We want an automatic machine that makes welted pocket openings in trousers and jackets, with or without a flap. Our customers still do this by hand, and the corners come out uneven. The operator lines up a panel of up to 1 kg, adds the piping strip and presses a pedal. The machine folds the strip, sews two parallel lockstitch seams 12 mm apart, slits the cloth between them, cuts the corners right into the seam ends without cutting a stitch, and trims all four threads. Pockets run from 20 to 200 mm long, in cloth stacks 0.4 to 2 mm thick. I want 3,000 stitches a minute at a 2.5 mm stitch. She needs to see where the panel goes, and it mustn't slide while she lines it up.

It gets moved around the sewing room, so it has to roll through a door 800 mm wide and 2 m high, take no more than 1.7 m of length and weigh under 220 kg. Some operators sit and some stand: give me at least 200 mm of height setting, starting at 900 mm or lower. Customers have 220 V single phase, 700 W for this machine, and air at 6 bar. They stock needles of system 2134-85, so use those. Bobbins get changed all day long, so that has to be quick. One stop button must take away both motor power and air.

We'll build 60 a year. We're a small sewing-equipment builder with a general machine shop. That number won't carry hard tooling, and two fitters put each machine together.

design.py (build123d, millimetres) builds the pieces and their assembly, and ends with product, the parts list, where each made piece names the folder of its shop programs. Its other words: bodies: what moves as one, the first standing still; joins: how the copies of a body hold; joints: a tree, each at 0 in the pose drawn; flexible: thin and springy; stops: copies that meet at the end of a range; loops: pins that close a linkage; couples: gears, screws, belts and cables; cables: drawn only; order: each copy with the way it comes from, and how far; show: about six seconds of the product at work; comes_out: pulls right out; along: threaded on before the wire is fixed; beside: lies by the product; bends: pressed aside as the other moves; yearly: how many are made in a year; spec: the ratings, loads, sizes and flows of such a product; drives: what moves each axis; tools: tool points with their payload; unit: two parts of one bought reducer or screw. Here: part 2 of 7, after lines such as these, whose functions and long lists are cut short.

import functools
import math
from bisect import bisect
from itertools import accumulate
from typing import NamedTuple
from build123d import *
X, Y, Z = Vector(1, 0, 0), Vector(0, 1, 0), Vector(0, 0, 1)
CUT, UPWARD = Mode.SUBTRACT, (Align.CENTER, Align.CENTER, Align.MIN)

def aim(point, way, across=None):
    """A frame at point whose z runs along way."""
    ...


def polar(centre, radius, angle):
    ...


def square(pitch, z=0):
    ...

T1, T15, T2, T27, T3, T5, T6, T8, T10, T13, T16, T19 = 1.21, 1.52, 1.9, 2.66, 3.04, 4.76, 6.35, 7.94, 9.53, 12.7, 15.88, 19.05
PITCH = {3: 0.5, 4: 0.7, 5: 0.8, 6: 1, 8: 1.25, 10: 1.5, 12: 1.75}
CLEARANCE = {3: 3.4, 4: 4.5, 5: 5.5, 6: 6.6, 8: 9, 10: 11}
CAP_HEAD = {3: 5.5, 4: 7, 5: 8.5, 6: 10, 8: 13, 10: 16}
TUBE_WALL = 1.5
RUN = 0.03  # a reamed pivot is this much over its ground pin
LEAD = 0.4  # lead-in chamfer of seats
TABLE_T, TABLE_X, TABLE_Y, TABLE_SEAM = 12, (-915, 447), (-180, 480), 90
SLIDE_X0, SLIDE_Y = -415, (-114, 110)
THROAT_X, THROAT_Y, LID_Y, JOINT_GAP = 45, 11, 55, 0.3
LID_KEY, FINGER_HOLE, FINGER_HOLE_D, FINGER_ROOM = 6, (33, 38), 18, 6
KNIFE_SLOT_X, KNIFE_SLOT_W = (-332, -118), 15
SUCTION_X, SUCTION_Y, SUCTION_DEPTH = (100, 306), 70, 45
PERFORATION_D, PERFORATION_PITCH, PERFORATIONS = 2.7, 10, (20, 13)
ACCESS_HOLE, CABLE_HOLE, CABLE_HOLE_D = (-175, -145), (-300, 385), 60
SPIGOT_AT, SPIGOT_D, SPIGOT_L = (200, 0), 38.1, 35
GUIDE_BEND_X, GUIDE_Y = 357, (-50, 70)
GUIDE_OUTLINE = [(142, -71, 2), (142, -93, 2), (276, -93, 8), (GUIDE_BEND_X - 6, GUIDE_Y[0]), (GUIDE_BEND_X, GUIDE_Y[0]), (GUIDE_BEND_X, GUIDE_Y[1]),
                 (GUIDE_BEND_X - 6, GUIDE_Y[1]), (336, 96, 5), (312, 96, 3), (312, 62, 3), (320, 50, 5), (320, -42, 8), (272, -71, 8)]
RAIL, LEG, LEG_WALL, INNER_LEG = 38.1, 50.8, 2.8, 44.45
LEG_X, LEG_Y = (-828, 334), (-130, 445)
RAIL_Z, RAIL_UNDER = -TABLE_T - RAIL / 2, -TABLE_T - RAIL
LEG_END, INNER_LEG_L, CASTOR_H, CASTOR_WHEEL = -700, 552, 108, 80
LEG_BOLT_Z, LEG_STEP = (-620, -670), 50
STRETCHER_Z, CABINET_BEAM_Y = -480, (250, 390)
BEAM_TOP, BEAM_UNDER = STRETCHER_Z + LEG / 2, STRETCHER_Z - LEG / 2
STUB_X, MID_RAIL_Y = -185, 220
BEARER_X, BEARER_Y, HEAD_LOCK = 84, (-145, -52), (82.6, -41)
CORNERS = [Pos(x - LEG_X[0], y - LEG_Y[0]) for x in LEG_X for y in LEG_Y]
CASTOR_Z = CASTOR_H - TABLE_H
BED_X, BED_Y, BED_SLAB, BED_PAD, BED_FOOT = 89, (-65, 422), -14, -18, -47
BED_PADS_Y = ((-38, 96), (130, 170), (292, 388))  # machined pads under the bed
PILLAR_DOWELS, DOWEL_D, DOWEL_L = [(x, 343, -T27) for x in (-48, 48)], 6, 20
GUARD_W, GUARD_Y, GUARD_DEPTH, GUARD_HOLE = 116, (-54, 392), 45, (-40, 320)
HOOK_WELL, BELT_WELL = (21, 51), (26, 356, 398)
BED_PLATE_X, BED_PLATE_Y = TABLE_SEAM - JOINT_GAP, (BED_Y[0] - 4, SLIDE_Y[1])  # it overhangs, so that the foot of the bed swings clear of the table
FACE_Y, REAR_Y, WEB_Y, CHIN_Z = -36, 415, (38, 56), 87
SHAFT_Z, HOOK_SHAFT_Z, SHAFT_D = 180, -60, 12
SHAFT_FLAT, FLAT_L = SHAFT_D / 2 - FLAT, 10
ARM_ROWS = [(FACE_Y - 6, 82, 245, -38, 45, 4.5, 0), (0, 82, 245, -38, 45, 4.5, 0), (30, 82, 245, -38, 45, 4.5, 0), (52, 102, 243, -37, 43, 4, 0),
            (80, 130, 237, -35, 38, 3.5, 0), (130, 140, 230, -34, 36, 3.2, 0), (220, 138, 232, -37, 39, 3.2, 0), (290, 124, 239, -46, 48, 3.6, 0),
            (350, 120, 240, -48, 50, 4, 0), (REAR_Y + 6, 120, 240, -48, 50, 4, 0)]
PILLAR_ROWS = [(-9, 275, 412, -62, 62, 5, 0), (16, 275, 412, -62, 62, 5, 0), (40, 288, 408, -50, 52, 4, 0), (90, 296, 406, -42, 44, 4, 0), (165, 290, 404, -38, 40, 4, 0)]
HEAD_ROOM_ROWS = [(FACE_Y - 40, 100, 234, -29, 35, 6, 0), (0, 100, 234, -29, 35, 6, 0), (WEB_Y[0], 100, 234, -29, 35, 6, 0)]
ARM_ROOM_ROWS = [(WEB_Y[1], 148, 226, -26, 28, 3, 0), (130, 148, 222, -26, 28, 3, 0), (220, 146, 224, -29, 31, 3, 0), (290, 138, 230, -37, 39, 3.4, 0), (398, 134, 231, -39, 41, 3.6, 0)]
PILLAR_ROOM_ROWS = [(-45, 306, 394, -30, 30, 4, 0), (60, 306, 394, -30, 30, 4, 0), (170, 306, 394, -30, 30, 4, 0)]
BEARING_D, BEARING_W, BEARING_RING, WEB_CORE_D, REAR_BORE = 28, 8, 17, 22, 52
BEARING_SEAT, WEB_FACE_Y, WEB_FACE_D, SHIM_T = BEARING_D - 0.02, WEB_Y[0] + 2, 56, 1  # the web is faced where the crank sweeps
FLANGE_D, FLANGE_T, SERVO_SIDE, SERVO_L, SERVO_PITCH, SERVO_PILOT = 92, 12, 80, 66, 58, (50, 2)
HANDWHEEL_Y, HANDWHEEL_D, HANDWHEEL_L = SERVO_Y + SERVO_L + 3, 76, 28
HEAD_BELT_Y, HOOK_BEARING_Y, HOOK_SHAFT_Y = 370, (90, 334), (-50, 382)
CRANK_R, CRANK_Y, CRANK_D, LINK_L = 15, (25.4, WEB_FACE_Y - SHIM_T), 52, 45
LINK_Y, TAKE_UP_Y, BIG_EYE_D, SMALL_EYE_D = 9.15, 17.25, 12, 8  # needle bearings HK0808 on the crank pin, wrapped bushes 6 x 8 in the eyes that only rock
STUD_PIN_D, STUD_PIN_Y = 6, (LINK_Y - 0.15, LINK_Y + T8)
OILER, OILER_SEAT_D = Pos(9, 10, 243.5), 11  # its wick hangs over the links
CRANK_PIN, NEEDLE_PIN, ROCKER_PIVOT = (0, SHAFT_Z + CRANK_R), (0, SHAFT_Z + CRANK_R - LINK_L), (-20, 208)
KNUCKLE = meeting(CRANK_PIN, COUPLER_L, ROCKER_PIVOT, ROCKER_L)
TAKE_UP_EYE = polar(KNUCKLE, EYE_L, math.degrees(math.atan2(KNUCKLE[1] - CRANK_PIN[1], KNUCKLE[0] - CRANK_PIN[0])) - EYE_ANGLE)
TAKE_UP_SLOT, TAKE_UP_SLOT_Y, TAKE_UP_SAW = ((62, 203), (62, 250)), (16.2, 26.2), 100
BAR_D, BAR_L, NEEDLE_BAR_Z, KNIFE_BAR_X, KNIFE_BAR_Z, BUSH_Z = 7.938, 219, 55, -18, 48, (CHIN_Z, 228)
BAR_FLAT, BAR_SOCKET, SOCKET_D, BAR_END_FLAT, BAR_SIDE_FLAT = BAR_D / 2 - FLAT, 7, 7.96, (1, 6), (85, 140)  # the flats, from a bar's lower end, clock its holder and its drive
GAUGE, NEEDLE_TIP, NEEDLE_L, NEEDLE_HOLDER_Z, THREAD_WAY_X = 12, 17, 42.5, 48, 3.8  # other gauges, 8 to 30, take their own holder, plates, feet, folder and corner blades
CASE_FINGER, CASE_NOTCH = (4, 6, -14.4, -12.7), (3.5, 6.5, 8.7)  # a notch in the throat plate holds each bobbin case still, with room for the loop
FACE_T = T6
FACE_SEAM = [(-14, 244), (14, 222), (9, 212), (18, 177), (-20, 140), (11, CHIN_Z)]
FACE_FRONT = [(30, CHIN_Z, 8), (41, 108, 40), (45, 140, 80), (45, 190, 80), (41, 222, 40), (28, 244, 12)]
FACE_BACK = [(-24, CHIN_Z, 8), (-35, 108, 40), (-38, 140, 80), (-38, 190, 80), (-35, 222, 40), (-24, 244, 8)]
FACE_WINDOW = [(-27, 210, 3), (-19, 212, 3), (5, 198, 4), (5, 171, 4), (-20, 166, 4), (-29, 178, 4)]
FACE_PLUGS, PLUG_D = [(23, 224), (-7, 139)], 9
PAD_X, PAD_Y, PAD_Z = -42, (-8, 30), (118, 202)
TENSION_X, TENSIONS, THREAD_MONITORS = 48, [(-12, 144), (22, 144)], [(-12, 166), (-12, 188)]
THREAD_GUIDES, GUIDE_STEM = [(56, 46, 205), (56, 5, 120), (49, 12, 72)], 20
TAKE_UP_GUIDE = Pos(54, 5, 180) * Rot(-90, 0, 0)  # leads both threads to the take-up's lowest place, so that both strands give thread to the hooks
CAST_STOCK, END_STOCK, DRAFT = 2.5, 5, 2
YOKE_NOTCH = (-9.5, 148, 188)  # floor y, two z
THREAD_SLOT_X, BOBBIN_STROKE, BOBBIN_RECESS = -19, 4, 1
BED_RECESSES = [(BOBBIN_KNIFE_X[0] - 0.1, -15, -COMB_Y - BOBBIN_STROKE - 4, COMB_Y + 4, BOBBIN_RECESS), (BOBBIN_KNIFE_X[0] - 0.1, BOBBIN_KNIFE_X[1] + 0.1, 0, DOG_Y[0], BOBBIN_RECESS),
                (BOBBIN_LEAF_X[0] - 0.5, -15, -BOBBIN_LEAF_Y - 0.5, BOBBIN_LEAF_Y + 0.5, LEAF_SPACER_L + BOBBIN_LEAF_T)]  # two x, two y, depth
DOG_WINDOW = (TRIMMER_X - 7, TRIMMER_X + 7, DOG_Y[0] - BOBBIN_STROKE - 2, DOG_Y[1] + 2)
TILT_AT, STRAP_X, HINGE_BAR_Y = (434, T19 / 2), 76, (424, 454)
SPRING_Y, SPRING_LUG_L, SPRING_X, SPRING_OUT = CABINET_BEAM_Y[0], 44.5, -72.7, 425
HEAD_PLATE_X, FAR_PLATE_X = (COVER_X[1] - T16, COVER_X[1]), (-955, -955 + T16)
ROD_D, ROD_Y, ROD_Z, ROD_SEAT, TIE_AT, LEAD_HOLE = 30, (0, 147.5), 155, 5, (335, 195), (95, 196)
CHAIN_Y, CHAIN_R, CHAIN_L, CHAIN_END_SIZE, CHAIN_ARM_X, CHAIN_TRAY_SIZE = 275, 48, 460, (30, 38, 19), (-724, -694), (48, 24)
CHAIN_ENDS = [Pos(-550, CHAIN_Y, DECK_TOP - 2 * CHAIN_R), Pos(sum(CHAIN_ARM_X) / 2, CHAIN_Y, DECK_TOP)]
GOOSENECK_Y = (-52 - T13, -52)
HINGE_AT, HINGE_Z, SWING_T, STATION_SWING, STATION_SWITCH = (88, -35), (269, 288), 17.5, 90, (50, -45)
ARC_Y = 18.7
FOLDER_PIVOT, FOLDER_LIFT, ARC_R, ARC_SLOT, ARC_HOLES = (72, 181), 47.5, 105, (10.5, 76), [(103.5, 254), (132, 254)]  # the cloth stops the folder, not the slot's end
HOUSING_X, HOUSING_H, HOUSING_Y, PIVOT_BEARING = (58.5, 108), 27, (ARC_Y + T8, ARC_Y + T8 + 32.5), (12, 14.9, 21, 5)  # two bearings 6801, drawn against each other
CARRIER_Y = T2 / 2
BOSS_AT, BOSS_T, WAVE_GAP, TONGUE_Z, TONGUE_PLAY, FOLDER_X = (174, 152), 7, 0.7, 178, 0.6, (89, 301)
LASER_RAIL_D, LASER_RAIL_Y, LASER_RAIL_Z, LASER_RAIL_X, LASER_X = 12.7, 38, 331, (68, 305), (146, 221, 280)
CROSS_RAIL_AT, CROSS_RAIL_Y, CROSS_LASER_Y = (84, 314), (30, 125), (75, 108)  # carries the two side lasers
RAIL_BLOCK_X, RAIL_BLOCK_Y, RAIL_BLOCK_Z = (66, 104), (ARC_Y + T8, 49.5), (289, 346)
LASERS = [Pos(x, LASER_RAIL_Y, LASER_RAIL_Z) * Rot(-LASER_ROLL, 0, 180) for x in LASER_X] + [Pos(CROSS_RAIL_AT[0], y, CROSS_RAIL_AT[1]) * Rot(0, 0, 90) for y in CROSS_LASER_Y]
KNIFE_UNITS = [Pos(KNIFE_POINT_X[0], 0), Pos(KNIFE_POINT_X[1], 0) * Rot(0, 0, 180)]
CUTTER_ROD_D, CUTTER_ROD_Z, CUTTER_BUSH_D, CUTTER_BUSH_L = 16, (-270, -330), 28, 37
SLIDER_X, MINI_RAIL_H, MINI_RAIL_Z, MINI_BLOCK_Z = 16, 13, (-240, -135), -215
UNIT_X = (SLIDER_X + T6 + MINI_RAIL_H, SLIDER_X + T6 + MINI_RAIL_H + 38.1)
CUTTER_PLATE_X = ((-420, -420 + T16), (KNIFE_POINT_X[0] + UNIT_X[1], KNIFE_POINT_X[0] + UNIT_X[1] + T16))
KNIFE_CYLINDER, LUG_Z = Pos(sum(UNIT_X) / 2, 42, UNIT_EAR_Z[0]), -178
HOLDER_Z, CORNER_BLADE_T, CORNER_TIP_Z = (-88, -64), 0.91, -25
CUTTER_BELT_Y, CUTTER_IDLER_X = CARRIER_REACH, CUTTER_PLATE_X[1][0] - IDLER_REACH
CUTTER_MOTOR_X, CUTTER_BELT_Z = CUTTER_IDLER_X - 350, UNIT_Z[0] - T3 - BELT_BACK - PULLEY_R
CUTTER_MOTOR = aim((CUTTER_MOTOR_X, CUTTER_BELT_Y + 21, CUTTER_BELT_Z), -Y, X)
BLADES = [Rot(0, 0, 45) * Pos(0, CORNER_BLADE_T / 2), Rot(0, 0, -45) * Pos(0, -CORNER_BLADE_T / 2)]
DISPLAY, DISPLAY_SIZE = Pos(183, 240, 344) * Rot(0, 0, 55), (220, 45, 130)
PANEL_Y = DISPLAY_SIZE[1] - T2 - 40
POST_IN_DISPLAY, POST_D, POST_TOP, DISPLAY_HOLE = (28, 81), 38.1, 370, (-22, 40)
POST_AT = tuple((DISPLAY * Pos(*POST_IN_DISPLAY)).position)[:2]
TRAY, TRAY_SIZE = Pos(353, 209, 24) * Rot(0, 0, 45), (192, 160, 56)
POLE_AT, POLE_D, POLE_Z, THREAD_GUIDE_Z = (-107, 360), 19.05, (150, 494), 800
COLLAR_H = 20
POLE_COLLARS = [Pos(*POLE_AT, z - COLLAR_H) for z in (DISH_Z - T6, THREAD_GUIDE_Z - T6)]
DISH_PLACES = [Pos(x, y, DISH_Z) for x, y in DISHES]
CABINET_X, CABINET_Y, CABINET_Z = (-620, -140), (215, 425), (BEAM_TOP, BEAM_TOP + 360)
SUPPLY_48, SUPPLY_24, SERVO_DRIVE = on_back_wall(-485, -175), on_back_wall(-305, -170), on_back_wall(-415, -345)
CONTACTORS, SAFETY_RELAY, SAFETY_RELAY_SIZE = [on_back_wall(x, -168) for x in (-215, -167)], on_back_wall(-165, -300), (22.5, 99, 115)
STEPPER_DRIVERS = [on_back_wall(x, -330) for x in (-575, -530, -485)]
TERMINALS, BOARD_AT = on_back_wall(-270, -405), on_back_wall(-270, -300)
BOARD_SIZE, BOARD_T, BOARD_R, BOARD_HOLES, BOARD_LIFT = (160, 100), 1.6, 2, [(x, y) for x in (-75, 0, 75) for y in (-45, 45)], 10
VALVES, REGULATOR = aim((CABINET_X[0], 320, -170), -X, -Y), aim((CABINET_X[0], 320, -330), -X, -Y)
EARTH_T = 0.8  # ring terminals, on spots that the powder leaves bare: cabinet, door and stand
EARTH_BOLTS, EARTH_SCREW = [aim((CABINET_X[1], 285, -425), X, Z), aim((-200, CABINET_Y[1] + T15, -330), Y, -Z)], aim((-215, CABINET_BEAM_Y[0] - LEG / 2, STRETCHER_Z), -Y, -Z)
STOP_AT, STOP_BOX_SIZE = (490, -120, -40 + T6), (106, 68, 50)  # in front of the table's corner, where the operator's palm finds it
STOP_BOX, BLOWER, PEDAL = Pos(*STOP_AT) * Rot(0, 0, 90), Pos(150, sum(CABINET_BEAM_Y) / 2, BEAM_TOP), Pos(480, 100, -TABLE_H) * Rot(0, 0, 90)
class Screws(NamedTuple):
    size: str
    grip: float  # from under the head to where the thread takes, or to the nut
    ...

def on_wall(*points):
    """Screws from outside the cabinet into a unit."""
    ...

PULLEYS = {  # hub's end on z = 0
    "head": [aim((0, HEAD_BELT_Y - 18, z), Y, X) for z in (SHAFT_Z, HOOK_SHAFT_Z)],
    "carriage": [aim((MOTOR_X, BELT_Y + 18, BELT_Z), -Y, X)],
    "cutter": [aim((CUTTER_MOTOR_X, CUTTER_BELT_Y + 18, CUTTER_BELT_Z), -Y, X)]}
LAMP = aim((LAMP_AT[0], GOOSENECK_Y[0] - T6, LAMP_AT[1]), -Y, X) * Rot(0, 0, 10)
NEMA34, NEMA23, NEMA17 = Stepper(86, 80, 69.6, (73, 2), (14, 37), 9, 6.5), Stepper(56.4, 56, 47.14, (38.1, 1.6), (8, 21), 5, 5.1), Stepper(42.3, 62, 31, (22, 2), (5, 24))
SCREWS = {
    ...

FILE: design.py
    "Chain end screw": Screws("ISO4762 M3x25", CHAIN_END_SIZE[2], -Z, [(0, y, CHAIN_END_SIZE[2]) for y in (-14, 14)], CHAIN_ENDS[1:]),
    # folding station
    "Gooseneck screw": Screws("ISO4762 M6x30", T16, X, [(HEAD_PLATE_X[0], sum(GOOSENECK_Y) / 2, z) for z in (150, 177, 204)]),
    "Hinge block screw": Screws("ISO10642 M6x20", T13, Y, [(x, GOOSENECK_Y[0], 278) for x in (26, 63)]),
    "Lamp screw": Screws("ISO4762 M3x16", 12, -Z, [(0, y, 12) for y in (-2, 14)], [LAMP]),
    "Arc plate screw": Screws("ISO4762 M6x40", RAIL_BLOCK_Y[1] - ARC_Y, -Y, [(x, RAIL_BLOCK_Y[1], HINGE_Z[1] + SWING_T / 2) for x in (73, 97)]),
    "Rail block screw": Screws("ISO10642 M5x16", T8, Y, [(72, ARC_Y, 316)]),
    "Housing screw": Screws("ISO4762 M5x40", HOUSING_Y[1] - HOUSING_Y[0], -Y, [(x, HOUSING_Y[1], FOLDER_PIVOT[1]) for x in (89, 102)]),
    "Rail set screw": Screws("ISO4762 M5x8", 0, Y, [(77, LASER_RAIL_Y - LASER_RAIL_D / 2 - 8, LASER_RAIL_Z)]),
    "Cross rail set screw": Screws("ISO4026 M5x8", -7, -X, [(CROSS_RAIL_AT[0] + LASER_RAIL_D / 2 + 8, 41, CROSS_RAIL_AT[1])]),
    "Laser clamp screw": Screws("ISO4762 M4x20", 11, -Y, [(0, 11, -13)], LASERS),
    "Laser set screw": Screws("ISO4026 M4x5", -1, Y, [(0, -LASER_RAIL_Y - 10, 0)], LASERS),
    "Boss screw": Screws("ISO10642 M6x25", BOSS_T + WAVE_GAP + T8, Y, [(BOSS_AT[0], CARRIER_Y - WAVE_GAP - BOSS_T, BOSS_AT[1])]),
    "Folder blade screw": Screws("ISO7380 M4x8", T2, Y, [(x, -T2 / 2, z) for x, z in ((117, 63), (255, 69), (255, 78))]),
    # corner cutter
    "Cutter bolt": Screws("ISO4762 M8x20", T5, Z, [(sum(x) / 2, y, BEAM_TOP - T5) for x in CUTTER_PLATE_X for y in (-10, 10)], inside=LEG - T5),
    "Left cutter rod screw": Screws("ISO4762 M8x25", T16 - ROD_SEAT, X, [(CUTTER_PLATE_X[0][0], 0, z) for z in CUTTER_ROD_Z]),
    "Right cutter rod screw": Screws("ISO4762 M8x25", T16 - ROD_SEAT, -X, [(CUTTER_PLATE_X[1][1], 0, z) for z in CUTTER_ROD_Z]),
    "Fixed unit screw": Screws("ISO4762 M6x25", T16, -X, [(CUTTER_PLATE_X[1][1], 0, sum(CUTTER_ROD_Z) / 2)]),
    "Cutter motor plate screw": Screws("ISO4762 M5x25", T16, -X, [(CUTTER_PLATE_X[0][1], CUTTER_BELT_Y + 21 - T10 / 2, CUTTER_BELT_Z + z) for z in (-12, 12)]),
    "Cutter motor screw": Screws("ISO4762 M4x12", NEMA23.flange, Z, square(NEMA23.pitch, -NEMA23.flange), [CUTTER_MOTOR]),  # NEMA 23
    "Cutter pulley set screw": Screws("ISO4026 M4x5", -4, -Y, [(0, NEMA23.flat + 5, 4)], PULLEYS["cutter"]),
    "Knife rail screw": Screws("ISO4762 M3x10", 3.5, X, [(UNIT_X[0] - 3.5, 0, z) for z in (-170, -145)], KNIFE_UNITS),
    "Slider screw": Screws("ISO4762 M3x10", T6, X, [(SLIDER_X, y, MINI_BLOCK_Z + z) for y in (-10, 10) for z in (-7.5, 7.5)], KNIFE_UNITS),
    "Knife lug screw": Screws("ISO4762 M4x16", T6, X, [(SLIDER_X, y, LUG_Z) for y in (35, 49)], KNIFE_UNITS),
    "Blade holder screw": Screws("ISO4762 M3x10", T6, -X, [(SLIDER_X + T6, 0, z) for z in (-84, -68)], KNIFE_UNITS),
    "Corner blade screw": Screws("ISO7380 M3x4", CORNER_BLADE_T, -Y, [(9, CORNER_BLADE_T / 2, sum(HOLDER_Z) / 2 + z) for z in (-4, 4)],
                                 [u * b * f for u in KNIFE_UNITS for b, f in zip(BLADES, (Pos(), Pos(18, 0) * Rot(0, 0, 180)))]),
    # display, tray, thread stand
    "Post screw": Screws("ISO4762 M5x16", T6, -Z, [(POST_AT[0] + x, POST_AT[1] + y, T6) for x, y, _ in square(52)]),
    "Display clamp screw": Screws("ISO4762 M6x40", 27.5, X, [(POST_IN_DISPLAY[0] - 25, POST_IN_DISPLAY[1] + 28, 0)], [DISPLAY]),
    "Display case screw": Screws("ISO4762 M5x10", T2, Y, [(POST_IN_DISPLAY[0] + x, DISPLAY_SIZE[1] - T2, 0) for x in (-33, 33)], [DISPLAY]),
    "Panel spacer screw": Screws("ISO7380 M3x6", T2, -Y, [(x, DISPLAY_SIZE[1], z) for x in (-99, 99) for z in (-53, 53)], [DISPLAY]),
    "Panel screw": Screws("ISO7380 M3x6", T2, Y, [(x, PANEL_Y - T2, z) for x in (-99, 99) for z in (-53, 53)], [DISPLAY]),
    "Tray screw": Screws("ISO7380 M5x35", 24 + T1, -Z, [(x, y, T1) for x in (-60, 40) for y in (40, 120)], [TRAY]),
    "Pole holder screw": Screws("ISO4762 M5x25", T16, X, [(HEAD_PLATE_X[0], POLE_AT[1] - 17, z) for z in (158, 172)]),
    "Pole set screw": Screws("ISO4026 M6x8", -1, -X, [(POLE_AT[0] + POLE_D / 2 + 8, POLE_AT[1], 165)]),
    "Sleeve set screw": Screws("ISO4026 M3x3", -1, -X, [(POLE_AT[0] + POLE_D / 2 + 3, POLE_AT[1], POLE_Z[1] + z) for z in (-12, 12)]),
    "Collar thumb screw": Screws("DIN653 M6x20", 0, -X, [(POLE_D / 2 + 20, 0, COLLAR_H / 2)], POLE_COLLARS),
    "Pole collar screw": Screws("ISO10642 M4x12", T6, -Z, [(0, y, COLLAR_H + T6) for y in (-15.5, 15.5)], POLE_COLLARS),
    "Spindle screw": Screws("ISO4762 M6x20", T6 + T1, Z, [(0, 0, -T6)], DISH_PLACES),
    # cabinet and services
    "Cabinet bolt": Screws("ISO4762 M6x14", T5 + T15, Z, [(x, y, BEAM_TOP - T5) for x in (-570, -190) for y in CABINET_BEAM_Y], nut=True, inside=LEG - T5),
    "Blower bolt": Screws("ISO4762 M6x18", T5 + 6, Z, [(x, y, -T5) for x in (-70, 70) for y in (-70, 70)], [BLOWER], nut=True, inside=LEG - T5),
    "Earth bolt": Screws("ISO4762 M5x10", T15 + EARTH_T, -Z, [(0, 0, 0)], EARTH_BOLTS, nut=True),
    "Earth screw": Screws("ISO4762 M5x6", EARTH_T, -Z, [(0, 0, EARTH_T)], [EARTH_SCREW]),
    "Door screw": Screws("ISO7380 M4x8", 2 * T15, -Y, [(x, CABINET_Y[1] + T15, z) for x in (CABINET_X[0] + 14, CABINET_X[1] - 14) for z in (-420, -130)]),
    "Motor supply screw": Screws("ISO7380 M4x6", **on_wall((-75, -25), (75, 25)), frames=[SUPPLY_48]),
    "Control supply screw": Screws("ISO7380 M4x6", **on_wall((-40, -20), (40, 20)), frames=[SUPPLY_24]),
    "Servo drive screw": Screws("ISO7380 M4x6", **on_wall((0, -65), (0, 65)), frames=[SERVO_DRIVE]),
    "Stepper driver screw": Screws("ISO7380 M4x6", **on_wall((0, -50), (0, 50)), frames=STEPPER_DRIVERS),
    "Contactor screw": Screws("ISO7380 M4x6", **on_wall((0, -30), (0, 30)), frames=CONTACTORS),
    "Safety relay screw": Screws("ISO7380 M4x6", **on_wall((0, -35), (0, 35)), frames=[SAFETY_RELAY]),
    "Terminal screw": Screws("ISO7380 M4x6", **on_wall((-60, 0), (60, 0)), frames=[TERMINALS]),
    "Standoff screw": Screws("ISO7380 M3x6", **on_wall(*BOARD_HOLES), frames=[BOARD_AT]),
    "Board screw": Screws("ISO7380 M3x6", BOARD_T, -Z, [(x, y, BOARD_LIFT + BOARD_T) for x, y in BOARD_HOLES], [BOARD_AT]),
    "Valve terminal screw": Screws("ISO7380 M4x8", **on_wall((-60, 0), (60, 0)), frames=[VALVES]),
    "Regulator screw": Screws("ISO7380 M4x8", **on_wall((-25, 40), (25, 40)), frames=[REGULATOR]),
    "Stop box screw": Screws("ISO4762 M4x10", 4, -Z, [(s * (STOP_BOX_SIZE[0] / 2 + 7), 0, 4) for s in (-1, 1)], [STOP_BOX]),
}
ALIKE = {  # sets of one size that are one item of the parts list
    "Wall screw": ("Motor supply screw", "Control supply screw", "Servo drive screw", "Stepper driver screw", "Contactor screw", "Safety relay screw", "Terminal screw"),
    "Air unit screw": ("Valve terminal screw", "Regulator screw"), "Board screw": ("Board screw", "Standoff screw"), "Panel screw": ("Panel screw", "Panel spacer screw"),
    "Rod screw": ("Head rod screw", "Far rod screw", "Left cutter rod screw", "Right cutter rod screw"), "Carrier screw": ("Carrier screw", "Cutter carrier screw"),
    "Chain tray screw": ("Head tray screw", "Far tray screw")}
ARM_SHAFT_FLATS = [SCREWS[name].places[0].position.Y for name in ("Crank set screw", "Head pulley set screw", "Handwheel set screw")]
HOOK_SHAFT_FLATS = ARM_SHAFT_FLATS[1:2]


# ---- Features
def outline(corners):
    """A flat shape through corners (u, v), or (u, v, radius) where the corner is rounded."""
    with BuildSketch() as shape:
        turn = sum(a[0] * b[1] - b[0] * a[1] for a, b in zip(corners, corners[1:] + corners[:1]))
        Polygon(*[c[:2] for c in (corners if turn > 0 else corners[::-1])], align=None)
        for u, v, radius in (c for c in corners if len(c) > 2):
            fillet(shape.vertices().sort_by_distance((u, v, 0))[0], radius)
    return shape.sketch


def rounded(u0, u1, v0, v1, radius):
    return [(u0, v0, radius), (u1, v0, radius), (u1, v1, radius), (u0, v1, radius)]


def slot(a, b, width):
    with BuildSketch() as shape:
        SlotCenterPoint(((a[0] + b[0]) / 2, (a[1] + b[1]) / 2), b, width)
    return shape.sketch


def arc_slot(centre, radius, start, end, width):
    with BuildSketch() as shape:
        SlotArc(Edge.make_three_point_arc(*[polar(centre, radius, a) for a in (start, (start + end) / 2, end)]), width)
    return shape.sketch


def lever(*eyes):
    """A link through eyes (u, v, radius, width of the shank to the next)."""
    with BuildSketch() as shape:
        for eye in eyes:
            with Locations(eye[:2]):
                Circle(eye[2])
        for a, b in zip(eyes, eyes[1:]):
            add(slot(a[:2], b[:2], a[3]))
    return shape.sketch


def prism(shape, way, start, end, mode=Mode.ADD):
    """Extrudes a sketch or a list of corners along X (drawn in y, z), Y (drawn in x, z) or Z (drawn in x, y)."""
    plane = Plane.YZ.offset(start) if way == X else Plane.XZ.offset(-start) if way == Y else Plane.XY.offset(start)
    extrude(plane * (outline(shape) if isinstance(shape, list) else shape), amount=end - start, dir=way, mode=mode)


def block(x0, x1, y0, y1, z0, z1, mode=Mode.ADD):
    with Locations((x0, y0, z0)):
        Box(x1 - x0, y1 - y0, z1 - z0, align=Align.MIN, mode=mode)


def peg(points, way, d, length, mode=Mode.ADD):
    """Cylinders from each point along way."""
    with Locations(*[aim(p, way) for p in points]):
        Cylinder(d / 2, length, align=UPWARD, mode=mode)


def cone(points, way, d0, d1, length, mode=Mode.ADD):
    with Locations(*[aim(p, way) for p in points]):
        Cone(d0 / 2, d1 / 2, length, align=UPWARD, mode=mode)


def hexagon(z, across_flats, length, mode=Mode.ADD):
    with BuildSketch() as shape:
        RegularPolygon(across_flats / 2, 6, major_radius=False)
    prism(shape.sketch, Z, z, z + length, mode)


def turned(profile, place=Location()):
    """Revolves a profile of (diameter, position along z) about z, then sets it at place."""
    revolve(place * Plane.XZ.location * outline([(d / 2, z) for d, z in profile]), Axis(place.position, Plane(place).z_dir))


def drill(points, way, d, depth):
    peg(points, way, d, depth, CUT)


def seat(points, way, d, depth):
    """A reamed or bored hole with a lead-in."""
    drill(points, way, d, depth)
    cone(points, way, d + 2 * LEAD, d, LEAD, CUT)


def pilot(m):
    """The tapping drill of a coarse thread."""
    return round(m - PITCH[m] + 0.01, 1)


def tap(points, way, m, depth):
    """A thread, and the room that the tap needs under it."""
    drill(points, way, m, depth)
    drill(points, way, pilot(m), depth + 2 * PITCH[m])


def fastened(*names, own=False, within=Location()):
    """The clearance holes, countersinks and threads of these sets of screws, as far as they lie in the piece."""
    for screws in (SCREWS[name] for name in names):
        m, grip, places = screws.m, screws.grip, screws.own if own else [within.inverse() * p for p in screws.places]
        if grip <= 0:  # its tip bears on a shaft
            bores = [(m, grip, screws.length + 0.4 * m)]
        elif screws.nut:
            bores = [(CLEARANCE[m], 0, grip)]
        else:
            bores = [(CLEARANCE[m], 0, grip), (m, grip, screws.length + 2 * PITCH[m]), (pilot(m), grip, screws.length + 4 * PITCH[m])]
        for d, start, end in bores + [(CAP_HEAD[m] + 1.5, -screws.inside, 0)] * bool(screws.inside):
            with Locations(*[p * Pos(0, 0, -end) for p in places]):
                Cylinder(d / 2, end - start, align=UPWARD, mode=CUT)
        if "10642" in screws.size:
            sink = round(2.24 * m + 0.05, 1)
            with Locations(*[p * Pos(0, 0, (m - sink) / 2) for p in places]):
                Cone(m / 2, sink / 2, (sink - m) / 2, align=UPWARD, mode=CUT)


def tube(start, way, side, wall, length):
    """A square tube."""
    with BuildSketch() as section:
        RectangleRounded(side, side, 1.5 * wall)
        RectangleRounded(side - 2 * wall, side - 2 * wall, 0.5 * wall, mode=CUT)
    extrude(Plane(origin=start, z_dir=way, x_dir=Y if way == X else X) * section.sketch, amount=length)


def flange(start, end, out, up, length, t, radius, angle=90):
    """A flange on the edge start-end of a flat's outer face. It leaves along out and bends toward up. Gives its own free edge."""
    start, end, centre, a = Vector(start), Vector(end), (0, radius + t), math.radians(angle)
    run = Vector(math.cos(a), math.sin(a)) * length
    outer, inner = [[Vector(polar(centre, r, angle * k / 2 - 90)) for k in range(3)] for r in (radius + t, radius)]
    with BuildSketch() as section:
        with BuildLine():
            ThreePointArc(*outer)
            Polyline(outer[2], outer[2] + run, inner[2] + run, inner[2])
            ThreePointArc(*inner[::-1])
            Line(inner[0], outer[0])
        make_face()
    extrude(Plane(origin=start, x_dir=out, z_dir=out.cross(up)) * section.sketch, amount=(end - start).length, dir=(end - start).normalized())
    shift = out * (outer[2] + run).X + up * (outer[2] + run).Y
    return start + shift, end + shift, out * math.cos(a) + up * math.sin(a), up * math.cos(a) - out * math.sin(a)


def reverse(edge, length, t, radius, angle):
    """A flange on the free edge of another, which bends back."""
    start, end, out, up = edge
    return flange(start + up * t, end + up * t, out, -up, length, t, radius, angle)


def ramp(drop, t, radius, angle):
    """The straight length between two opposite bends that shift a sheet by drop."""
    return (drop - (2 * radius + t) * (1 - math.cos(math.radians(angle)))) / math.sin(math.radians(angle))


def pan(plane, length, width, height, t, sides="+x -x +y -y", lips="", lip=0):
    """A folded box whose floor lies centred on plane. The walls in lips end in a flange: inward if lip is positive, else outward."""
    a, b, bend = length / 2 - 2 * t, width / 2 - 2 * t, 2 * t
    extrude(plane * outline([(-a, -b), (a, -b), (a, b), (-a, b)]), amount=t)
    walls = {"+x": ((a, -b), (a, b), plane.x_dir), "-x": ((-a, -b), (-a, b), -plane.x_dir), "+y": ((-a, b), (a, b), plane.y_dir), "-y": ((-a, -b), (a, -b), -plane.y_dir)}
    for side in sides.split():
        ends = [plane.from_local_coords(p) for p in walls[side][:2]]
        edge = flange(*ends, walls[side][2], plane.z_dir, height - bend * (1 + (side in lips)), t, t)
        if side in lips and lip > 0:
            flange(*edge, lip, t, t)
        elif side in lips:
            reverse(edge, -lip, t, t, 90)


def section(x, y0, y1, z0, z1, n, mid, slope):
    """The outline across X at x: y0 to y1 wide at height mid, z0 to z1 high. n: 2 an ellipse, 6 nearly square. Both halves lean in from mid by slope, the draft."""
    y, half, edges = (y0 + y1) / 2, (y1 - y0) / 2, []
    for high in (z1 - mid, z0 - mid):
        lean = slope * abs(high)
        turns = [k * math.pi / 400 for k in range(401)]
        rise = [abs(math.sin(t)) ** (2 / n) if 0 < k < 400 else 0 for k, t in enumerate(turns)]
        fine = [Vector(x, y + (half - lean * r) * math.copysign(abs(math.cos(t)) ** (2 / n), math.cos(t)), mid + high * r) for t, r in zip(turns, rise)]
        run = [0, *accumulate((b - a).length for a, b in zip(fine, fine[1:]))]
        spots = [(bisect(run, s := run[-1] * k / 16) - 1, s) for k in range(1, 16)]
        points = [fine[0], *(fine[i] + (fine[i + 1] - fine[i]) * ((s - run[i]) / (run[i + 1] - run[i])) for i, s in spots), fine[-1]]
        ways = [Vector(0, -lean, way * high).normalized() * (run[-1] / 16) for way in (1, -1)]
        edges.append(Edge.make_spline(points, ways, parameters=list(range(17)), scale=False))
    return Wire(edges)


def even(rows):
    """Rows at even steps, on curves that pass through the given ones and never overshoot them."""
    steps = [math.hypot(b[0] - a[0], max(abs(v - u) for u, v in zip(a[1:5], b[1:5]))) for a, b in zip(rows, rows[1:])]
    rates = [[(v - u) / h for u, v in zip(a, b)] for a, b, h in zip(rows, rows[1:], steps)]
    slopes = [rates[0], *([2 * p * q / (p + q) if p * q > 0 else 0 for p, q in zip(a, b)] for a, b in zip(rates, rates[1:])), rates[-1]]
    out, count = [], max(round(sum(steps) / 12), 6)
    for i in range(count):
        s, k = i * sum(steps) / (count - 1), 0
        while k < len(steps) - 1 and s > steps[k]:
            s, k = s - steps[k], k + 1
        t, h = s / steps[k], steps[k]
        out.append([(1 + 2 * t) * (1 - t) ** 2 * a + t * (1 - t) ** 2 * h * p + t * t * (3 - 2 * t) * b + t * t * (t - 1) * h * q for a, b, p, q in zip(rows[k], rows[k + 1], slopes[k], slopes[k + 1])])
    return out


def sculpted(rows, way):
    """A smooth cast body along Y or Z through rows, with draft from the parting at x = 0."""
    plane = Plane(origin=(0, 0, 0), x_dir=way, z_dir=X)
    rows = rows if way == Y else [(r[0], -r[2], -r[1], *r[3:]) for r in rows]
    return Solid.make_loft([plane * section(*row, math.tan(math.radians(3))) for row in even(rows)])


# ---- Stand and table
def make_leg():
    with BuildPart() as leg:
        tube((LEG_X[0], LEG_Y[0], LEG_END), Z, LEG, LEG_WALL, RAIL_UNDER - LEG_END)
        fastened("Leg bolt")
    return leg.part


def make_inner_leg():
    wall = LEG_Y[0] - LEG / 2 + LEG_WALL  # the bolts draw it against this wall of the leg
    with BuildPart() as leg:
        tube((LEG_X[0], wall + INNER_LEG / 2, CASTOR_Z + T10), Z, INNER_LEG, T6, INNER_LEG_L)
        drill([(LEG_X[0], wall, LEG_BOLT_Z[0] + k * LEG_STEP) for k in range(-2, 6)], Y, SCREWS["Leg bolt"].m, T6)
    return leg.part


def make_castor_plate():
    with BuildPart() as plate:
        prism(rounded(LEG_X[0] - 25, LEG_X[0] + 25, LEG_Y[0] - 25, LEG_Y[0] + 25, 5), Z, CASTOR_Z, CASTOR_Z + T10)
        drill([(LEG_X[0], LEG_Y[0], CASTOR_Z)], Z, 12, T10)  # M12 castor stem
    return plate.part


def make_long_rail():
    with BuildPart() as rail:
        tube((LEG_X[0] + RAIL / 2, LEG_Y[0], RAIL_Z), X, RAIL, T5, LEG_X[1] - LEG_X[0] - RAIL)
        fastened("Table screw")
        fastened("Hinge bar screw", within=CORNERS[1])
    return rail.part


def cross_rail(x):
    with BuildPart() as rail:
        tube((x, LEG_Y[0] - LEG / 2, RAIL_Z), Y, RAIL, T5, LEG_Y[1] - LEG_Y[0] + LEG)
        fastened("Table screw", "Foot bolt")
    return rail.part


def make_left_cross_rail():
    return cross_rail(LEG_X[0])


def make_right_cross_rail():
    return cross_rail(LEG_X[1])


def make_stub_rail():
    with BuildPart() as rail:  # under the foot of the head plate
        tube((STUB_X, MID_RAIL_Y - RAIL / 2, RAIL_Z), Y, RAIL, T5, LEG_Y[1] - MID_RAIL_Y)
        fastened("Foot bolt")
    return rail.part


def make_middle_rail():
    with BuildPart() as rail:
        tube((LEG_X[0] + RAIL / 2, MID_RAIL_Y, RAIL_Z), X, RAIL, T5, STUB_X - LEG_X[0] - RAIL)
    return rail.part


def make_stretcher():
    with BuildPart() as stretcher:
        tube((LEG_X[0], LEG_Y[0] + LEG / 2, STRETCHER_Z), Y, LEG, T5, LEG_Y[1] - LEG_Y[0] - LEG)
    return stretcher.part


def beam(y):
    with BuildPart() as part:
        tube((LEG_X[0] + LEG / 2, y, STRETCHER_Z), X, LEG, T5, LEG_X[1] - LEG_X[0] - LEG)
        fastened("Cutter bolt", "Cabinet bolt", "Blower bolt", "Spring lug screw", "Earth screw")
    return part.part


def make_cutter_beam():
    return beam(0)


def make_cabinet_beam():
    return beam(CABINET_BEAM_Y[0])


def make_bearer():
    (x, y), inner = HEAD_LOCK, GUARD_W / 2 + 4
    with BuildPart() as bearer:
        prism([(x + 9, BEARER_Y[0], 5), (x + 9, y + 8, 5), (x - 9, y + 8, 5), (x - 9, BEARER_Y[1], 5), (inner, BEARER_Y[1], 5), (inner, BED_Y[0], 5), (-inner, BED_Y[0], 5), (-inner, BEARER_Y[1], 5),
               (-BEARER_X, BEARER_Y[1], 5), (-BEARER_X, BEARER_Y[0], 5)], Z, RAIL_UNDER - T6, RAIL_UNDER)
        fastened("Rest screw", "Head lock")
    return bearer.part


def make_stop_bracket():
    (x, y, z), x0 = STOP_AT, LEG_X[1] + RAIL / 2
    with BuildPart() as bracket:
        prism([(x0, y - 25), (x - 36, y - 68, 15), (x + 36, y - 68, 12), (x + 36, y + 68, 12), (x - 36, y + 68, 15), (x0, y + 55)], Z, z - T6, z)
        fastened("Stop box screw")
    return bracket.part


def make_left_table():
    (x0, _), (y0, y1), x1 = TABLE_X, TABLE_Y, TABLE_SEAM - 0.1
    with BuildPart() as table:
        prism([(x0, y0, 10), (x1, y0), (x1, BED_PLATE_Y[0] - 1), (-BED_X - 1, BED_PLATE_Y[0] - 1, 6), (-BED_X - 1, BED_Y[1] + 1, 6), (x1, BED_Y[1] + 1), (x1, y1), (x0, y1, 10)], Z, -TABLE_T, 0)
        prism(rounded(SLIDE_X0 - 0.3, x1 + 20, SLIDE_Y[0] - 0.3, SLIDE_Y[1] + 0.3, 8), Z, -T27, 0, CUT)
        prism(rounded(KNIFE_SLOT_X[0] - 16, KNIFE_SLOT_X[1] + 12, -18, 18, 6), Z, -TABLE_T, 0, CUT)
        drill([(*ACCESS_HOLE, 0)], -Z, 18, TABLE_T)
        drill([(*CABLE_HOLE, 0)], -Z, CABLE_HOLE_D, TABLE_T)
        fastened("Table screw", "Slide plate screw", "Foot bolt", "Hinge bar screw")
    return table.part


def make_right_table():
    (_, x1), (y0, y1), x0 = TABLE_X, TABLE_Y, TABLE_SEAM + 0.1
    with BuildPart() as table:
        prism([(x0, y0), (x1, y0, 10), (x1, y1, 10), (x0, y1)], Z, -TABLE_T, 0)
        block(x0, x1, SLIDE_Y[0] - 0.3, SLIDE_Y[1] + 0.3, -T27, 0, CUT)
        prism(rounded(*SUCTION_X, -SUCTION_Y, SUCTION_Y, 8), Z, -TABLE_T, 0, CUT)
        drill([(*POST_AT, 0)], -Z, 20, TABLE_T)  # for the display's lead
        fastened("Table screw", "Slide plate screw", "Cloth guide screw", "Suction box screw", "Post screw", "Tray screw")
    return table.part


def make_rear_slide_plate():
    with BuildPart() as plate:
        x, y = -BED_PLATE_X - JOINT_GAP, BED_PLATE_Y[0] - JOINT_GAP
        prism([(SLIDE_X0, SLIDE_Y[0], 8), (TABLE_SEAM - 0.1, SLIDE_Y[0]), (TABLE_SEAM - 0.1, y), (x, y, 8), (x, SLIDE_Y[1]), (SLIDE_X0, SLIDE_Y[1], 8)], Z, -T27, 0)
        prism(rounded(*KNIFE_SLOT_X, -KNIFE_SLOT_W / 2, KNIFE_SLOT_W / 2, 3), Z, -T27, 0, CUT)
        fastened("Slide plate screw")
    return plate.part


def make_front_slide_plate():
    with BuildPart() as plate:
        prism([(TABLE_SEAM + 0.1, SLIDE_Y[0]), (TABLE_X[1], SLIDE_Y[0], 2), (TABLE_X[1], SLIDE_Y[1], 2), (TABLE_SEAM + 0.1, SLIDE_Y[1])], Z, -T27, 0)
        fastened("Slide plate screw", "Cloth guide screw")
        with Locations((sum(SUCTION_X) / 2, 0, -T27)):
            with GridLocations(PERFORATION_PITCH, PERFORATION_PITCH, *PERFORATIONS):
                Cylinder(PERFORATION_D / 2, T27, align=UPWARD, mode=CUT)
    return plate.part


def make_bed_plate():
    with BuildPart() as plate:  # the part of the slide that tilts with the head
        prism([(-BED_PLATE_X, BED_PLATE_Y[0], 8), (BED_PLATE_X, BED_PLATE_Y[0]), (BED_PLATE_X, BED_PLATE_Y[1]), (-BED_PLATE_X, BED_PLATE_Y[1])], Z, -T27, 0)
        x, y = THROAT_X + JOINT_GAP, LID_Y + JOINT_GAP
        half = [(x, y - LID_KEY), (x - LID_KEY, y), (-x, y, 1.5)]
        prism(half + [(-c[0], -c[1], *c[2:]) for c in half], Z, -T27, 0, CUT)
        fastened("Bed plate screw")
    return plate.part


def make_bobbin_lid():
    x, y = THROAT_X, THROAT_Y + JOINT_GAP
    with BuildPart() as lid:  # a finger lifts it out to change the bobbin, and its cut corner lets it in one way only
        prism([(-x, y, 1.5), (x, y, 1.5), (x, LID_Y - LID_KEY), (x - LID_KEY, LID_Y), (-x, LID_Y, 1.5)], Z, -T27, 0)
        drill([(*FINGER_HOLE, 0)], -Z, FINGER_HOLE_D, T27)
    return lid.part


def make_throat_plate():
    with BuildPart() as plate:
        prism(rounded(-THROAT_X, THROAT_X, -THROAT_Y, THROAT_Y, 1.5), Z, -T27, 0)
        for s in (1, -1):  # as the work is drawn away, the bobbin threads run along these slots into their knife
            prism(slot((THREAD_SLOT_X, s * GAUGE / 2), (0, s * GAUGE / 2), 2), Z, -T27, 0, CUT)
            block(*sorted(s * x for x in CASE_NOTCH[:2]), *sorted((s * CASE_NOTCH[2], s * THROAT_Y)), -T27, 0, CUT)
        prism(slot((-16, 0.7), (-4.5, 0.7), 2.6), Z, -T27, 0, CUT)  # for the centre knife
        fastened("Throat plate screw")
    return plate.part


def make_cloth_guide():
    with BuildPart() as guide:
        prism(GUIDE_OUTLINE, Z, 0, T1)
        flange((GUIDE_BEND_X, GUIDE_Y[0], 0), (GUIDE_BEND_X, GUIDE_Y[1], 0), X, Z, 18, T1, T1, 20)
        fastened("Cloth guide screw")
    return guide.part


def make_suction_box():
    floor = -TABLE_T - SUCTION_DEPTH
    with BuildPart() as box:  # its corner seams are welded shut but drawn open
        pan(Plane(origin=(sum(SUCTION_X) / 2, 0, floor)), SUCTION_X[1] - SUCTION_X[0] + 6, 2 * SUCTION_Y + 12, SUCTION_DEPTH, T1, lips="+y -y", lip=-20)
        drill([(*SPIGOT_AT, floor)], Z, 35, T1)
        fastened("Suction box screw")
    return box.part


def make_suction_spigot():
    with BuildPart() as spigot:
        peg([(*SPIGOT_AT, -TABLE_T - SUCTION_DEPTH)], -Z, SPIGOT_D, SPIGOT_L)
        drill([(*SPIGOT_AT, -TABLE_T - SUCTION_DEPTH)], -Z, SPIGOT_D - 2 * TUBE_WALL, SPIGOT_L)
    return spigot.part


# ---- Sewing head
@functools.cache
def head_skin():
    """The arm as cast, with stock on its pads, and stock and draft on its three ends."""
    lean = 70 * math.tan(math.radians(DRAFT))
    end = lambda at, out: [(-70, at + out * (END_STOCK - lean)), (0, at + out * END_STOCK), (70, at + out * (END_STOCK - lean)), (70, at + out * 20), (-70, at + out * 20)]
    pad = lambda x, more: Plane.YZ.offset(x) * outline(rounded(PAD_Y[0] - more, PAD_Y[1] + more, PAD_Z[0] - more, PAD_Z[1] + more, 4 + more))
    with BuildPart() as skin:
        add(sculpted(ARM_ROWS, Y))
        add(sculpted(PILLAR_ROWS, Z))
        loft([pad(-26, 1), pad(PAD_X - CAST_STOCK, 0)])
        cone([(30, *TENSIONS[1])], X, 24, 20, TENSION_X + CAST_STOCK - 30)
        loft([Plane.YZ.offset(x) * slot(TENSIONS[0], THREAD_MONITORS[1], width) for x, width in ((30, 24), (TENSION_X + CAST_STOCK, 20))])
        prism(end(FACE_Y, -1), Z, 70, 260, CUT)
        prism(end(REAR_Y, 1), Z, 100, 260, CUT)
        prism(end(-T27, -1), Y, 260, 430, CUT)
    return skin.part

@functools.cache
def head_core():
    """The room in head, arm and pillar, with the core's three prints."""
    with BuildPart() as core:
        for room in (sculpted(HEAD_ROOM_ROWS, Y), sculpted(ARM_ROOM_ROWS, Y)):
            add(room.fillet(2.5, [edge for face in room.faces().filter_by(GeomType.PLANE) for edge in face.edges()]))
        add(sculpted(PILLAR_ROOM_ROWS, Z))
        peg([(0, WEB_Y[0] - 5, SHAFT_Z)], Y, WEB_CORE_D, 30)
        peg([(0, REAR_Y - 25, SHAFT_Z)], Y, REAR_BORE - 2 * CAST_STOCK, 70)
    return core.part


def make_head_arm():
    with BuildPart() as arm:
        add(head_skin())
        add(head_core(), mode=CUT)
        block(-70, 70, FACE_Y - 20, FACE_Y, 70, 260, CUT)
        block(-70, 70, REAR_Y, REAR_Y + 20, 100, 260, CUT)
        block(-70, 70, 260, 430, -20, -T27, CUT)
        block(-70, 70, FACE_Y, 60, 70, CHIN_Z, CUT)
        block(-60, PAD_X, FACE_Y, 45, 100, 220, CUT)
        block(TENSION_X, 60, FACE_Y, 45, 120, 210, CUT)
        prism(rounded(-60, -20, *YOKE_NOTCH[1:], 5), Y, FACE_Y, YOKE_NOTCH[0], CUT)
        prism(slot(*TAKE_UP_SLOT, TAKE_UP_SAW), Y, *TAKE_UP_SLOT_Y, CUT)
        drill([(0, WEB_FACE_Y, SHAFT_Z)], -Y, WEB_FACE_D, 5)
        drill([(0, WEB_FACE_Y, SHAFT_Z)], Y, BEARING_SEAT, BEARING_W)
        seat(PILLAR_DOWELS, Z, DOWEL_D + 0.02, DOWEL_L / 2 + 3)
        drill([OILER.position], Z, OILER_SEAT_D, 5)
        drill([OILER.position], -Z, 6, 12)
        drill([(0, REAR_Y, SHAFT_Z)], -Y, REAR_BORE, 20)
        seat([(x, 0, CHIN_Z) for x in (0, KNIFE_BAR_X)], Z, 12, 25)
        drill([(x, 0, 250) for x in (0, KNIFE_BAR_X)], -Z, 12, 25)
        drill([(ROCKER_PIVOT[0], WEB_Y[0], ROCKER_PIVOT[1])], Y, 8, 14)
        drill([(TENSION_X, y, z) for y, z in TENSIONS + THREAD_MONITORS], -X, 6, 20)
        for (x, y, z), depth in zip(THREAD_GUIDES, (GUIDE_STEM + 1, GUIDE_STEM + 6)):
            drill([(x, y, z)], -X, 4.1, depth)
        drill([TAKE_UP_GUIDE.position], -X, 4.1, GUIDE_STEM + 6)
        drill([(0, HEAD_BELT_Y - 14, 250)], -Z, PLUG_D, 25)  # for the key of the pulley's set screw
        fastened("Pillar bolt", "Servo screw", "Knife bracket screw", "Face screw", "Nose holder screw")
    return arm.part


@functools.cache
def bed_casting():
    """The bed as cast: a ribless tray with three pads, and stock on top, rim and pads."""
    low, lean = BED_FOOT - CAST_STOCK, math.tan(math.radians(DRAFT))

    def drafted(x, y0, y1, z0, z1, radius, mode=Mode.ADD):
        less = lean * abs(z1 - z0)
        loft([Plane.XY.offset(z0) * outline(rounded(-x, x, y0, y1, radius)), Plane.XY.offset(z1) * outline(rounded(less - x, x - less, y0 + less, y1 - less, radius - less))], mode=mode)

    with BuildPart() as bed:
        drafted(BED_X, *BED_Y, CAST_STOCK, low, 8)
        drafted(BED_X - 11, BED_Y[0] + 11, BED_Y[1] - 21, low, BED_SLAB, 10, CUT)
        for y0, y1 in BED_PADS_Y:
            drafted(58, y0, y1, BED_SLAB, BED_PAD - CAST_STOCK, 8)
        fillet(bed.edges().filter_by(lambda edge: all(abs(v.Z - BED_SLAB) < 0.01 for v in edge.vertices())), 3)
    return bed.part


def make_bed():
    with BuildPart() as bed:
        add(bed_casting())
        block(-100, 100, -110, 440, -T27, 10, CUT)
        block(-100, 100, -110, 440, -70, BED_FOOT, CUT)
        for y0, y1 in BED_PADS_Y:
            block(-60, 60, y0 - 2, y1 + 2, -30, BED_PAD, CUT)
        prism(rounded(-HOOK_WELL[0], HOOK_WELL[0], -HOOK_WELL[1], HOOK_WELL[1], 8), Z, -30, 0, CUT)
        prism(rounded(-BELT_WELL[0], *BELT_WELL, 8), Z, -30, 0, CUT)
        for *sides, depth in BED_RECESSES:
            prism(rounded(*sides, 3.2), Z, -T27 - depth, 0, CUT)
        prism(rounded(*DOG_WINDOW, 5), Z, -30, 0, CUT)
        drill([(s * FINGER_HOLE[0], s * FINGER_HOLE[1], -T27) for s in (1, -1)], -Z, FINGER_HOLE_D + 2, FINGER_ROOM)
        drill(PILLAR_DOWELS, -Z, DOWEL_D - 0.02, 20)
        fastened("Pillar bolt", "Hook box screw", "Bearing block screw", "Throat plate screw", "Bed plate screw", "Hook guard screw", "Hinge strap screw", "Spring lug screw",
                 "Head lock", "Trimmer screw")
    return bed.part


def make_hook_guard():
    floor = BED_FOOT - GUARD_DEPTH
    with BuildPart() as guard:  # keeps knees and fingers from hook shaft and belt
        pan(Plane(origin=(0, sum(GUARD_Y) / 2, floor)), GUARD_W, GUARD_Y[1] - GUARD_Y[0], GUARD_DEPTH, T1, lips="+x -x", lip=-30)
        drill([(*GUARD_HOLE, floor)], Z, 20, T1)
        block(-100, -GUARD_W / 2 - 3, SPRING_Y - 25, SPRING_Y + 25, floor, BED_FOOT, CUT)
        block(GUARD_W / 2 + 3, 100, GUARD_Y[0], HEAD_LOCK[1] + 11, floor, BED_FOOT, CUT)
        fastened("Hook guard screw")
    return guard.part


def make_hinge_bar():
    with BuildPart() as bar:
        prism(rounded(-STRAP_X, STRAP_X, *HINGE_BAR_Y, 2), Z, 0, T19)
        tap([(STRAP_X, *TILT_AT)], -X, 8, 14)
        tap([(-STRAP_X, *TILT_AT)], X, 8, 14)
        fastened("Hinge bar screw")
    return bar.part


def make_hinge_strap():
    (y, z), x = TILT_AT, STRAP_X + 0.1
    with BuildPart() as strap:
        prism([(372, -T27), (BED_Y[1] - 6, -T27), (BED_Y[1] - 2, z - 8.5), (y + 8.5, z - 8.5, 8), (y + 8.5, z + 8.5, 8), (y - 10, z + 8.5, 4), (y - 18, 9, 2), (372, 9, 2)], X, x, x + T13)
        seat([(x + T13, y, z)], -X, 10 + RUN, T13)
        fastened("Hinge strap screw")
    return strap.part


def make_spring_lug():
    half = [(20, 0), (20, 8, 1), (9, 8), (9, SPRING_LUG_L + 9, 8)]
    with BuildPart() as lug:
        prism(half + [(-c[0], *c[1:]) for c in half[::-1]], X, -T10 / 2, T10 / 2)
        drill([(-T10 / 2, 0, SPRING_LUG_L)], X, 6, T10)
        fastened("Spring lug screw", own=True)
    return lug.part


def make_face_plate():
    with BuildPart() as plate:
        prism([(x + 0.4, z) for x, z in FACE_SEAM] + FACE_FRONT, Y, FACE_Y - FACE_T, FACE_Y)
        drill([(x, FACE_Y, z) for x, z in FACE_PLUGS], -Y, PLUG_D, FACE_T)
        fastened("Face screw")
    return plate.part


def make_knife_cover():
    with BuildPart() as cover:
        prism([(x - 0.4, z) for x, z in FACE_SEAM] + FACE_BACK, Y, FACE_Y - FACE_T, FACE_Y)
        prism(FACE_WINDOW, Y, FACE_Y - FACE_T, FACE_Y, CUT)
        fastened("Face screw")
    return cover.part


def shaft(y0, y1, z, flats):
    """Its flats all look down while the needles are up."""
    with BuildPart() as part:
        peg([(0, y0, z)], Y, SHAFT_D, y1 - y0)
        chamfer(part.edges().filter_by(GeomType.CIRCLE), LEAD)
        for y in flats:
            block(-SHAFT_D / 2, SHAFT_D / 2, y - FLAT_L / 2, y + FLAT_L / 2, z - SHAFT_D, z - SHAFT_FLAT, CUT)
    return part.part


def make_arm_shaft():
    return shaft(CRANK_Y[0], HANDWHEEL_Y + HANDWHEEL_L, SHAFT_Z, ARM_SHAFT_FLATS)


def make_hook_shaft():
    return shaft(*HOOK_SHAFT_Y, HOOK_SHAFT_Z, HOOK_SHAFT_FLATS)


def make_bearing_flange():
    d, top = SERVO_PILOT[0], FLANGE_T + SERVO_PILOT[1]
    with BuildPart() as part:  # its spigot centres the motor on the shaft
        turned([(22, -12), (REAR_BORE - 0.04 - 2 * LEAD, -12), (REAR_BORE - 0.04, LEAD - 12), (REAR_BORE - 0.04, 0), (FLANGE_D, 0), (FLANGE_D, FLANGE_T),
                (d, FLANGE_T), (d, top - LEAD), (d - 2 * LEAD, top), (BEARING_SEAT + 2 * LEAD, top), (BEARING_SEAT, top - LEAD),
                (BEARING_SEAT, FLANGE_T - BEARING_W), (22, FLANGE_T - BEARING_W)], aim((0, REAR_Y, SHAFT_Z), Y))
        fastened("Servo screw")
    return part.part


def make_handwheel():
    with BuildPart() as wheel:
        turned([(SHAFT_D + RUN, 0), (32, 0), (32, 12), (HANDWHEEL_D - 4, 12), (HANDWHEEL_D, 14), (HANDWHEEL_D, HANDWHEEL_L - 3), (HANDWHEEL_D - 6, HANDWHEEL_L), (SHAFT_D + RUN, HANDWHEEL_L)],
               aim((0, HANDWHEEL_Y, SHAFT_Z), Y))
        fastened("Handwheel set screw")
    return wheel.part


def make_crank():
    with BuildPart() as crank:  # the wide side balances link and needle bar
        half = [(9, SHAFT_Z + 23, 8), (10, SHAFT_Z + 2, 6), (30, SHAFT_Z - 2), (30, SHAFT_Z - 30)]
        prism(half + [(-c[0], *c[1:]) for c in half[::-1]], Y, *CRANK_Y)
        peg([(0, CRANK_Y[0], SHAFT_Z)], Y, CRANK_D, CRANK_Y[1] - CRANK_Y[0], Mode.INTERSECT)
        seat([(0, CRANK_Y[0], SHAFT_Z)], Y, SHAFT_D + RUN, 16)
        drill([(CRANK_PIN[0], CRANK_Y[0], CRANK_PIN[1])], Y, 6, 16)
        fastened("Crank set screw")
    return crank.part


def make_needle_link():
    with BuildPart() as link:
        prism(lever((*CRANK_PIN, 9, 8), (*NEEDLE_PIN, 7)), Y, LINK_Y, LINK_Y + T8)
        seat([(CRANK_PIN[0], LINK_Y, CRANK_PIN[1])], Y, BIG_EYE_D - 0.02, T8)
        seat([(NEEDLE_PIN[0], LINK_Y, NEEDLE_PIN[1])], Y, SMALL_EYE_D, T8)
    return link.part


def make_take_up_lever():
    with BuildPart() as part:
        prism(lever((*CRANK_PIN, 9, 7), (*KNUCKLE, 5.5, 5), (*TAKE_UP_EYE, 4)), Y, TAKE_UP_Y, TAKE_UP_Y + T8)
        seat([(CRANK_PIN[0], TAKE_UP_Y, CRANK_PIN[1])], Y, BIG_EYE_D - 0.02, T8)
        drill([(KNUCKLE[0], TAKE_UP_Y, KNUCKLE[1])], Y, 4, T8)
        drill([(TAKE_UP_EYE[0], TAKE_UP_Y, TAKE_UP_EYE[1])], Y, 4.1, T8)
    return part.part


def make_take_up_rocker():
    with BuildPart() as rocker:
        prism(lever((*ROCKER_PIVOT, 6.5, 7), (*KNUCKLE, 6.5)), Y, LINK_Y, LINK_Y + T8)
        seat([(x, LINK_Y, z) for x, z in (ROCKER_PIVOT, KNUCKLE)], Y, SMALL_EYE_D, T8)
    return rocker.part


def make_rocker_post():
    length = WEB_Y[0] - TAKE_UP_Y - 1  # clear of the cast web: it is set to the take-up as it is bonded in
    with BuildPart() as post:
        turned([(0, 0), (10, 0), (10, length), (8 - RUN, length), (8 - RUN, length + 12.5), (7, length + 13), (0, length + 13)], aim((ROCKER_PIVOT[0], TAKE_UP_Y, ROCKER_PIVOT[1]), Y))
        tap([(ROCKER_PIVOT[0], TAKE_UP_Y, ROCKER_PIVOT[1])], Y, 4, 8)
    return post.part


def make_bar():
    with BuildPart() as bar:  # needle bar and knife bar
        peg([(0, 0, 0)], Z, BAR_D, BAR_L)
        block(BAR_FLAT, BAR_D, -BAR_D, BAR_D, *BAR_END_FLAT, CUT)
        block(-BAR_D, BAR_D, -BAR_D, -BAR_FLAT, *BAR_SIDE_FLAT, CUT)
    return bar.part


def make_needle_bar_stud():
    d, (y0, y1) = STUD_PIN_D, STUD_PIN_Y
    with BuildPart() as stud:
        turned([(0, -12), (14, -12), (14, y0), (d, y0), (d, y1 - LEAD), (d - 2 * LEAD, y1), (0, y1)], aim((0, 0, NEEDLE_PIN[1]), Y))
        drill([(0, 0, NEEDLE_PIN[1] + 7)], -Z, 8, 14)
        fastened("Needle bar set screw")
    return stud.part
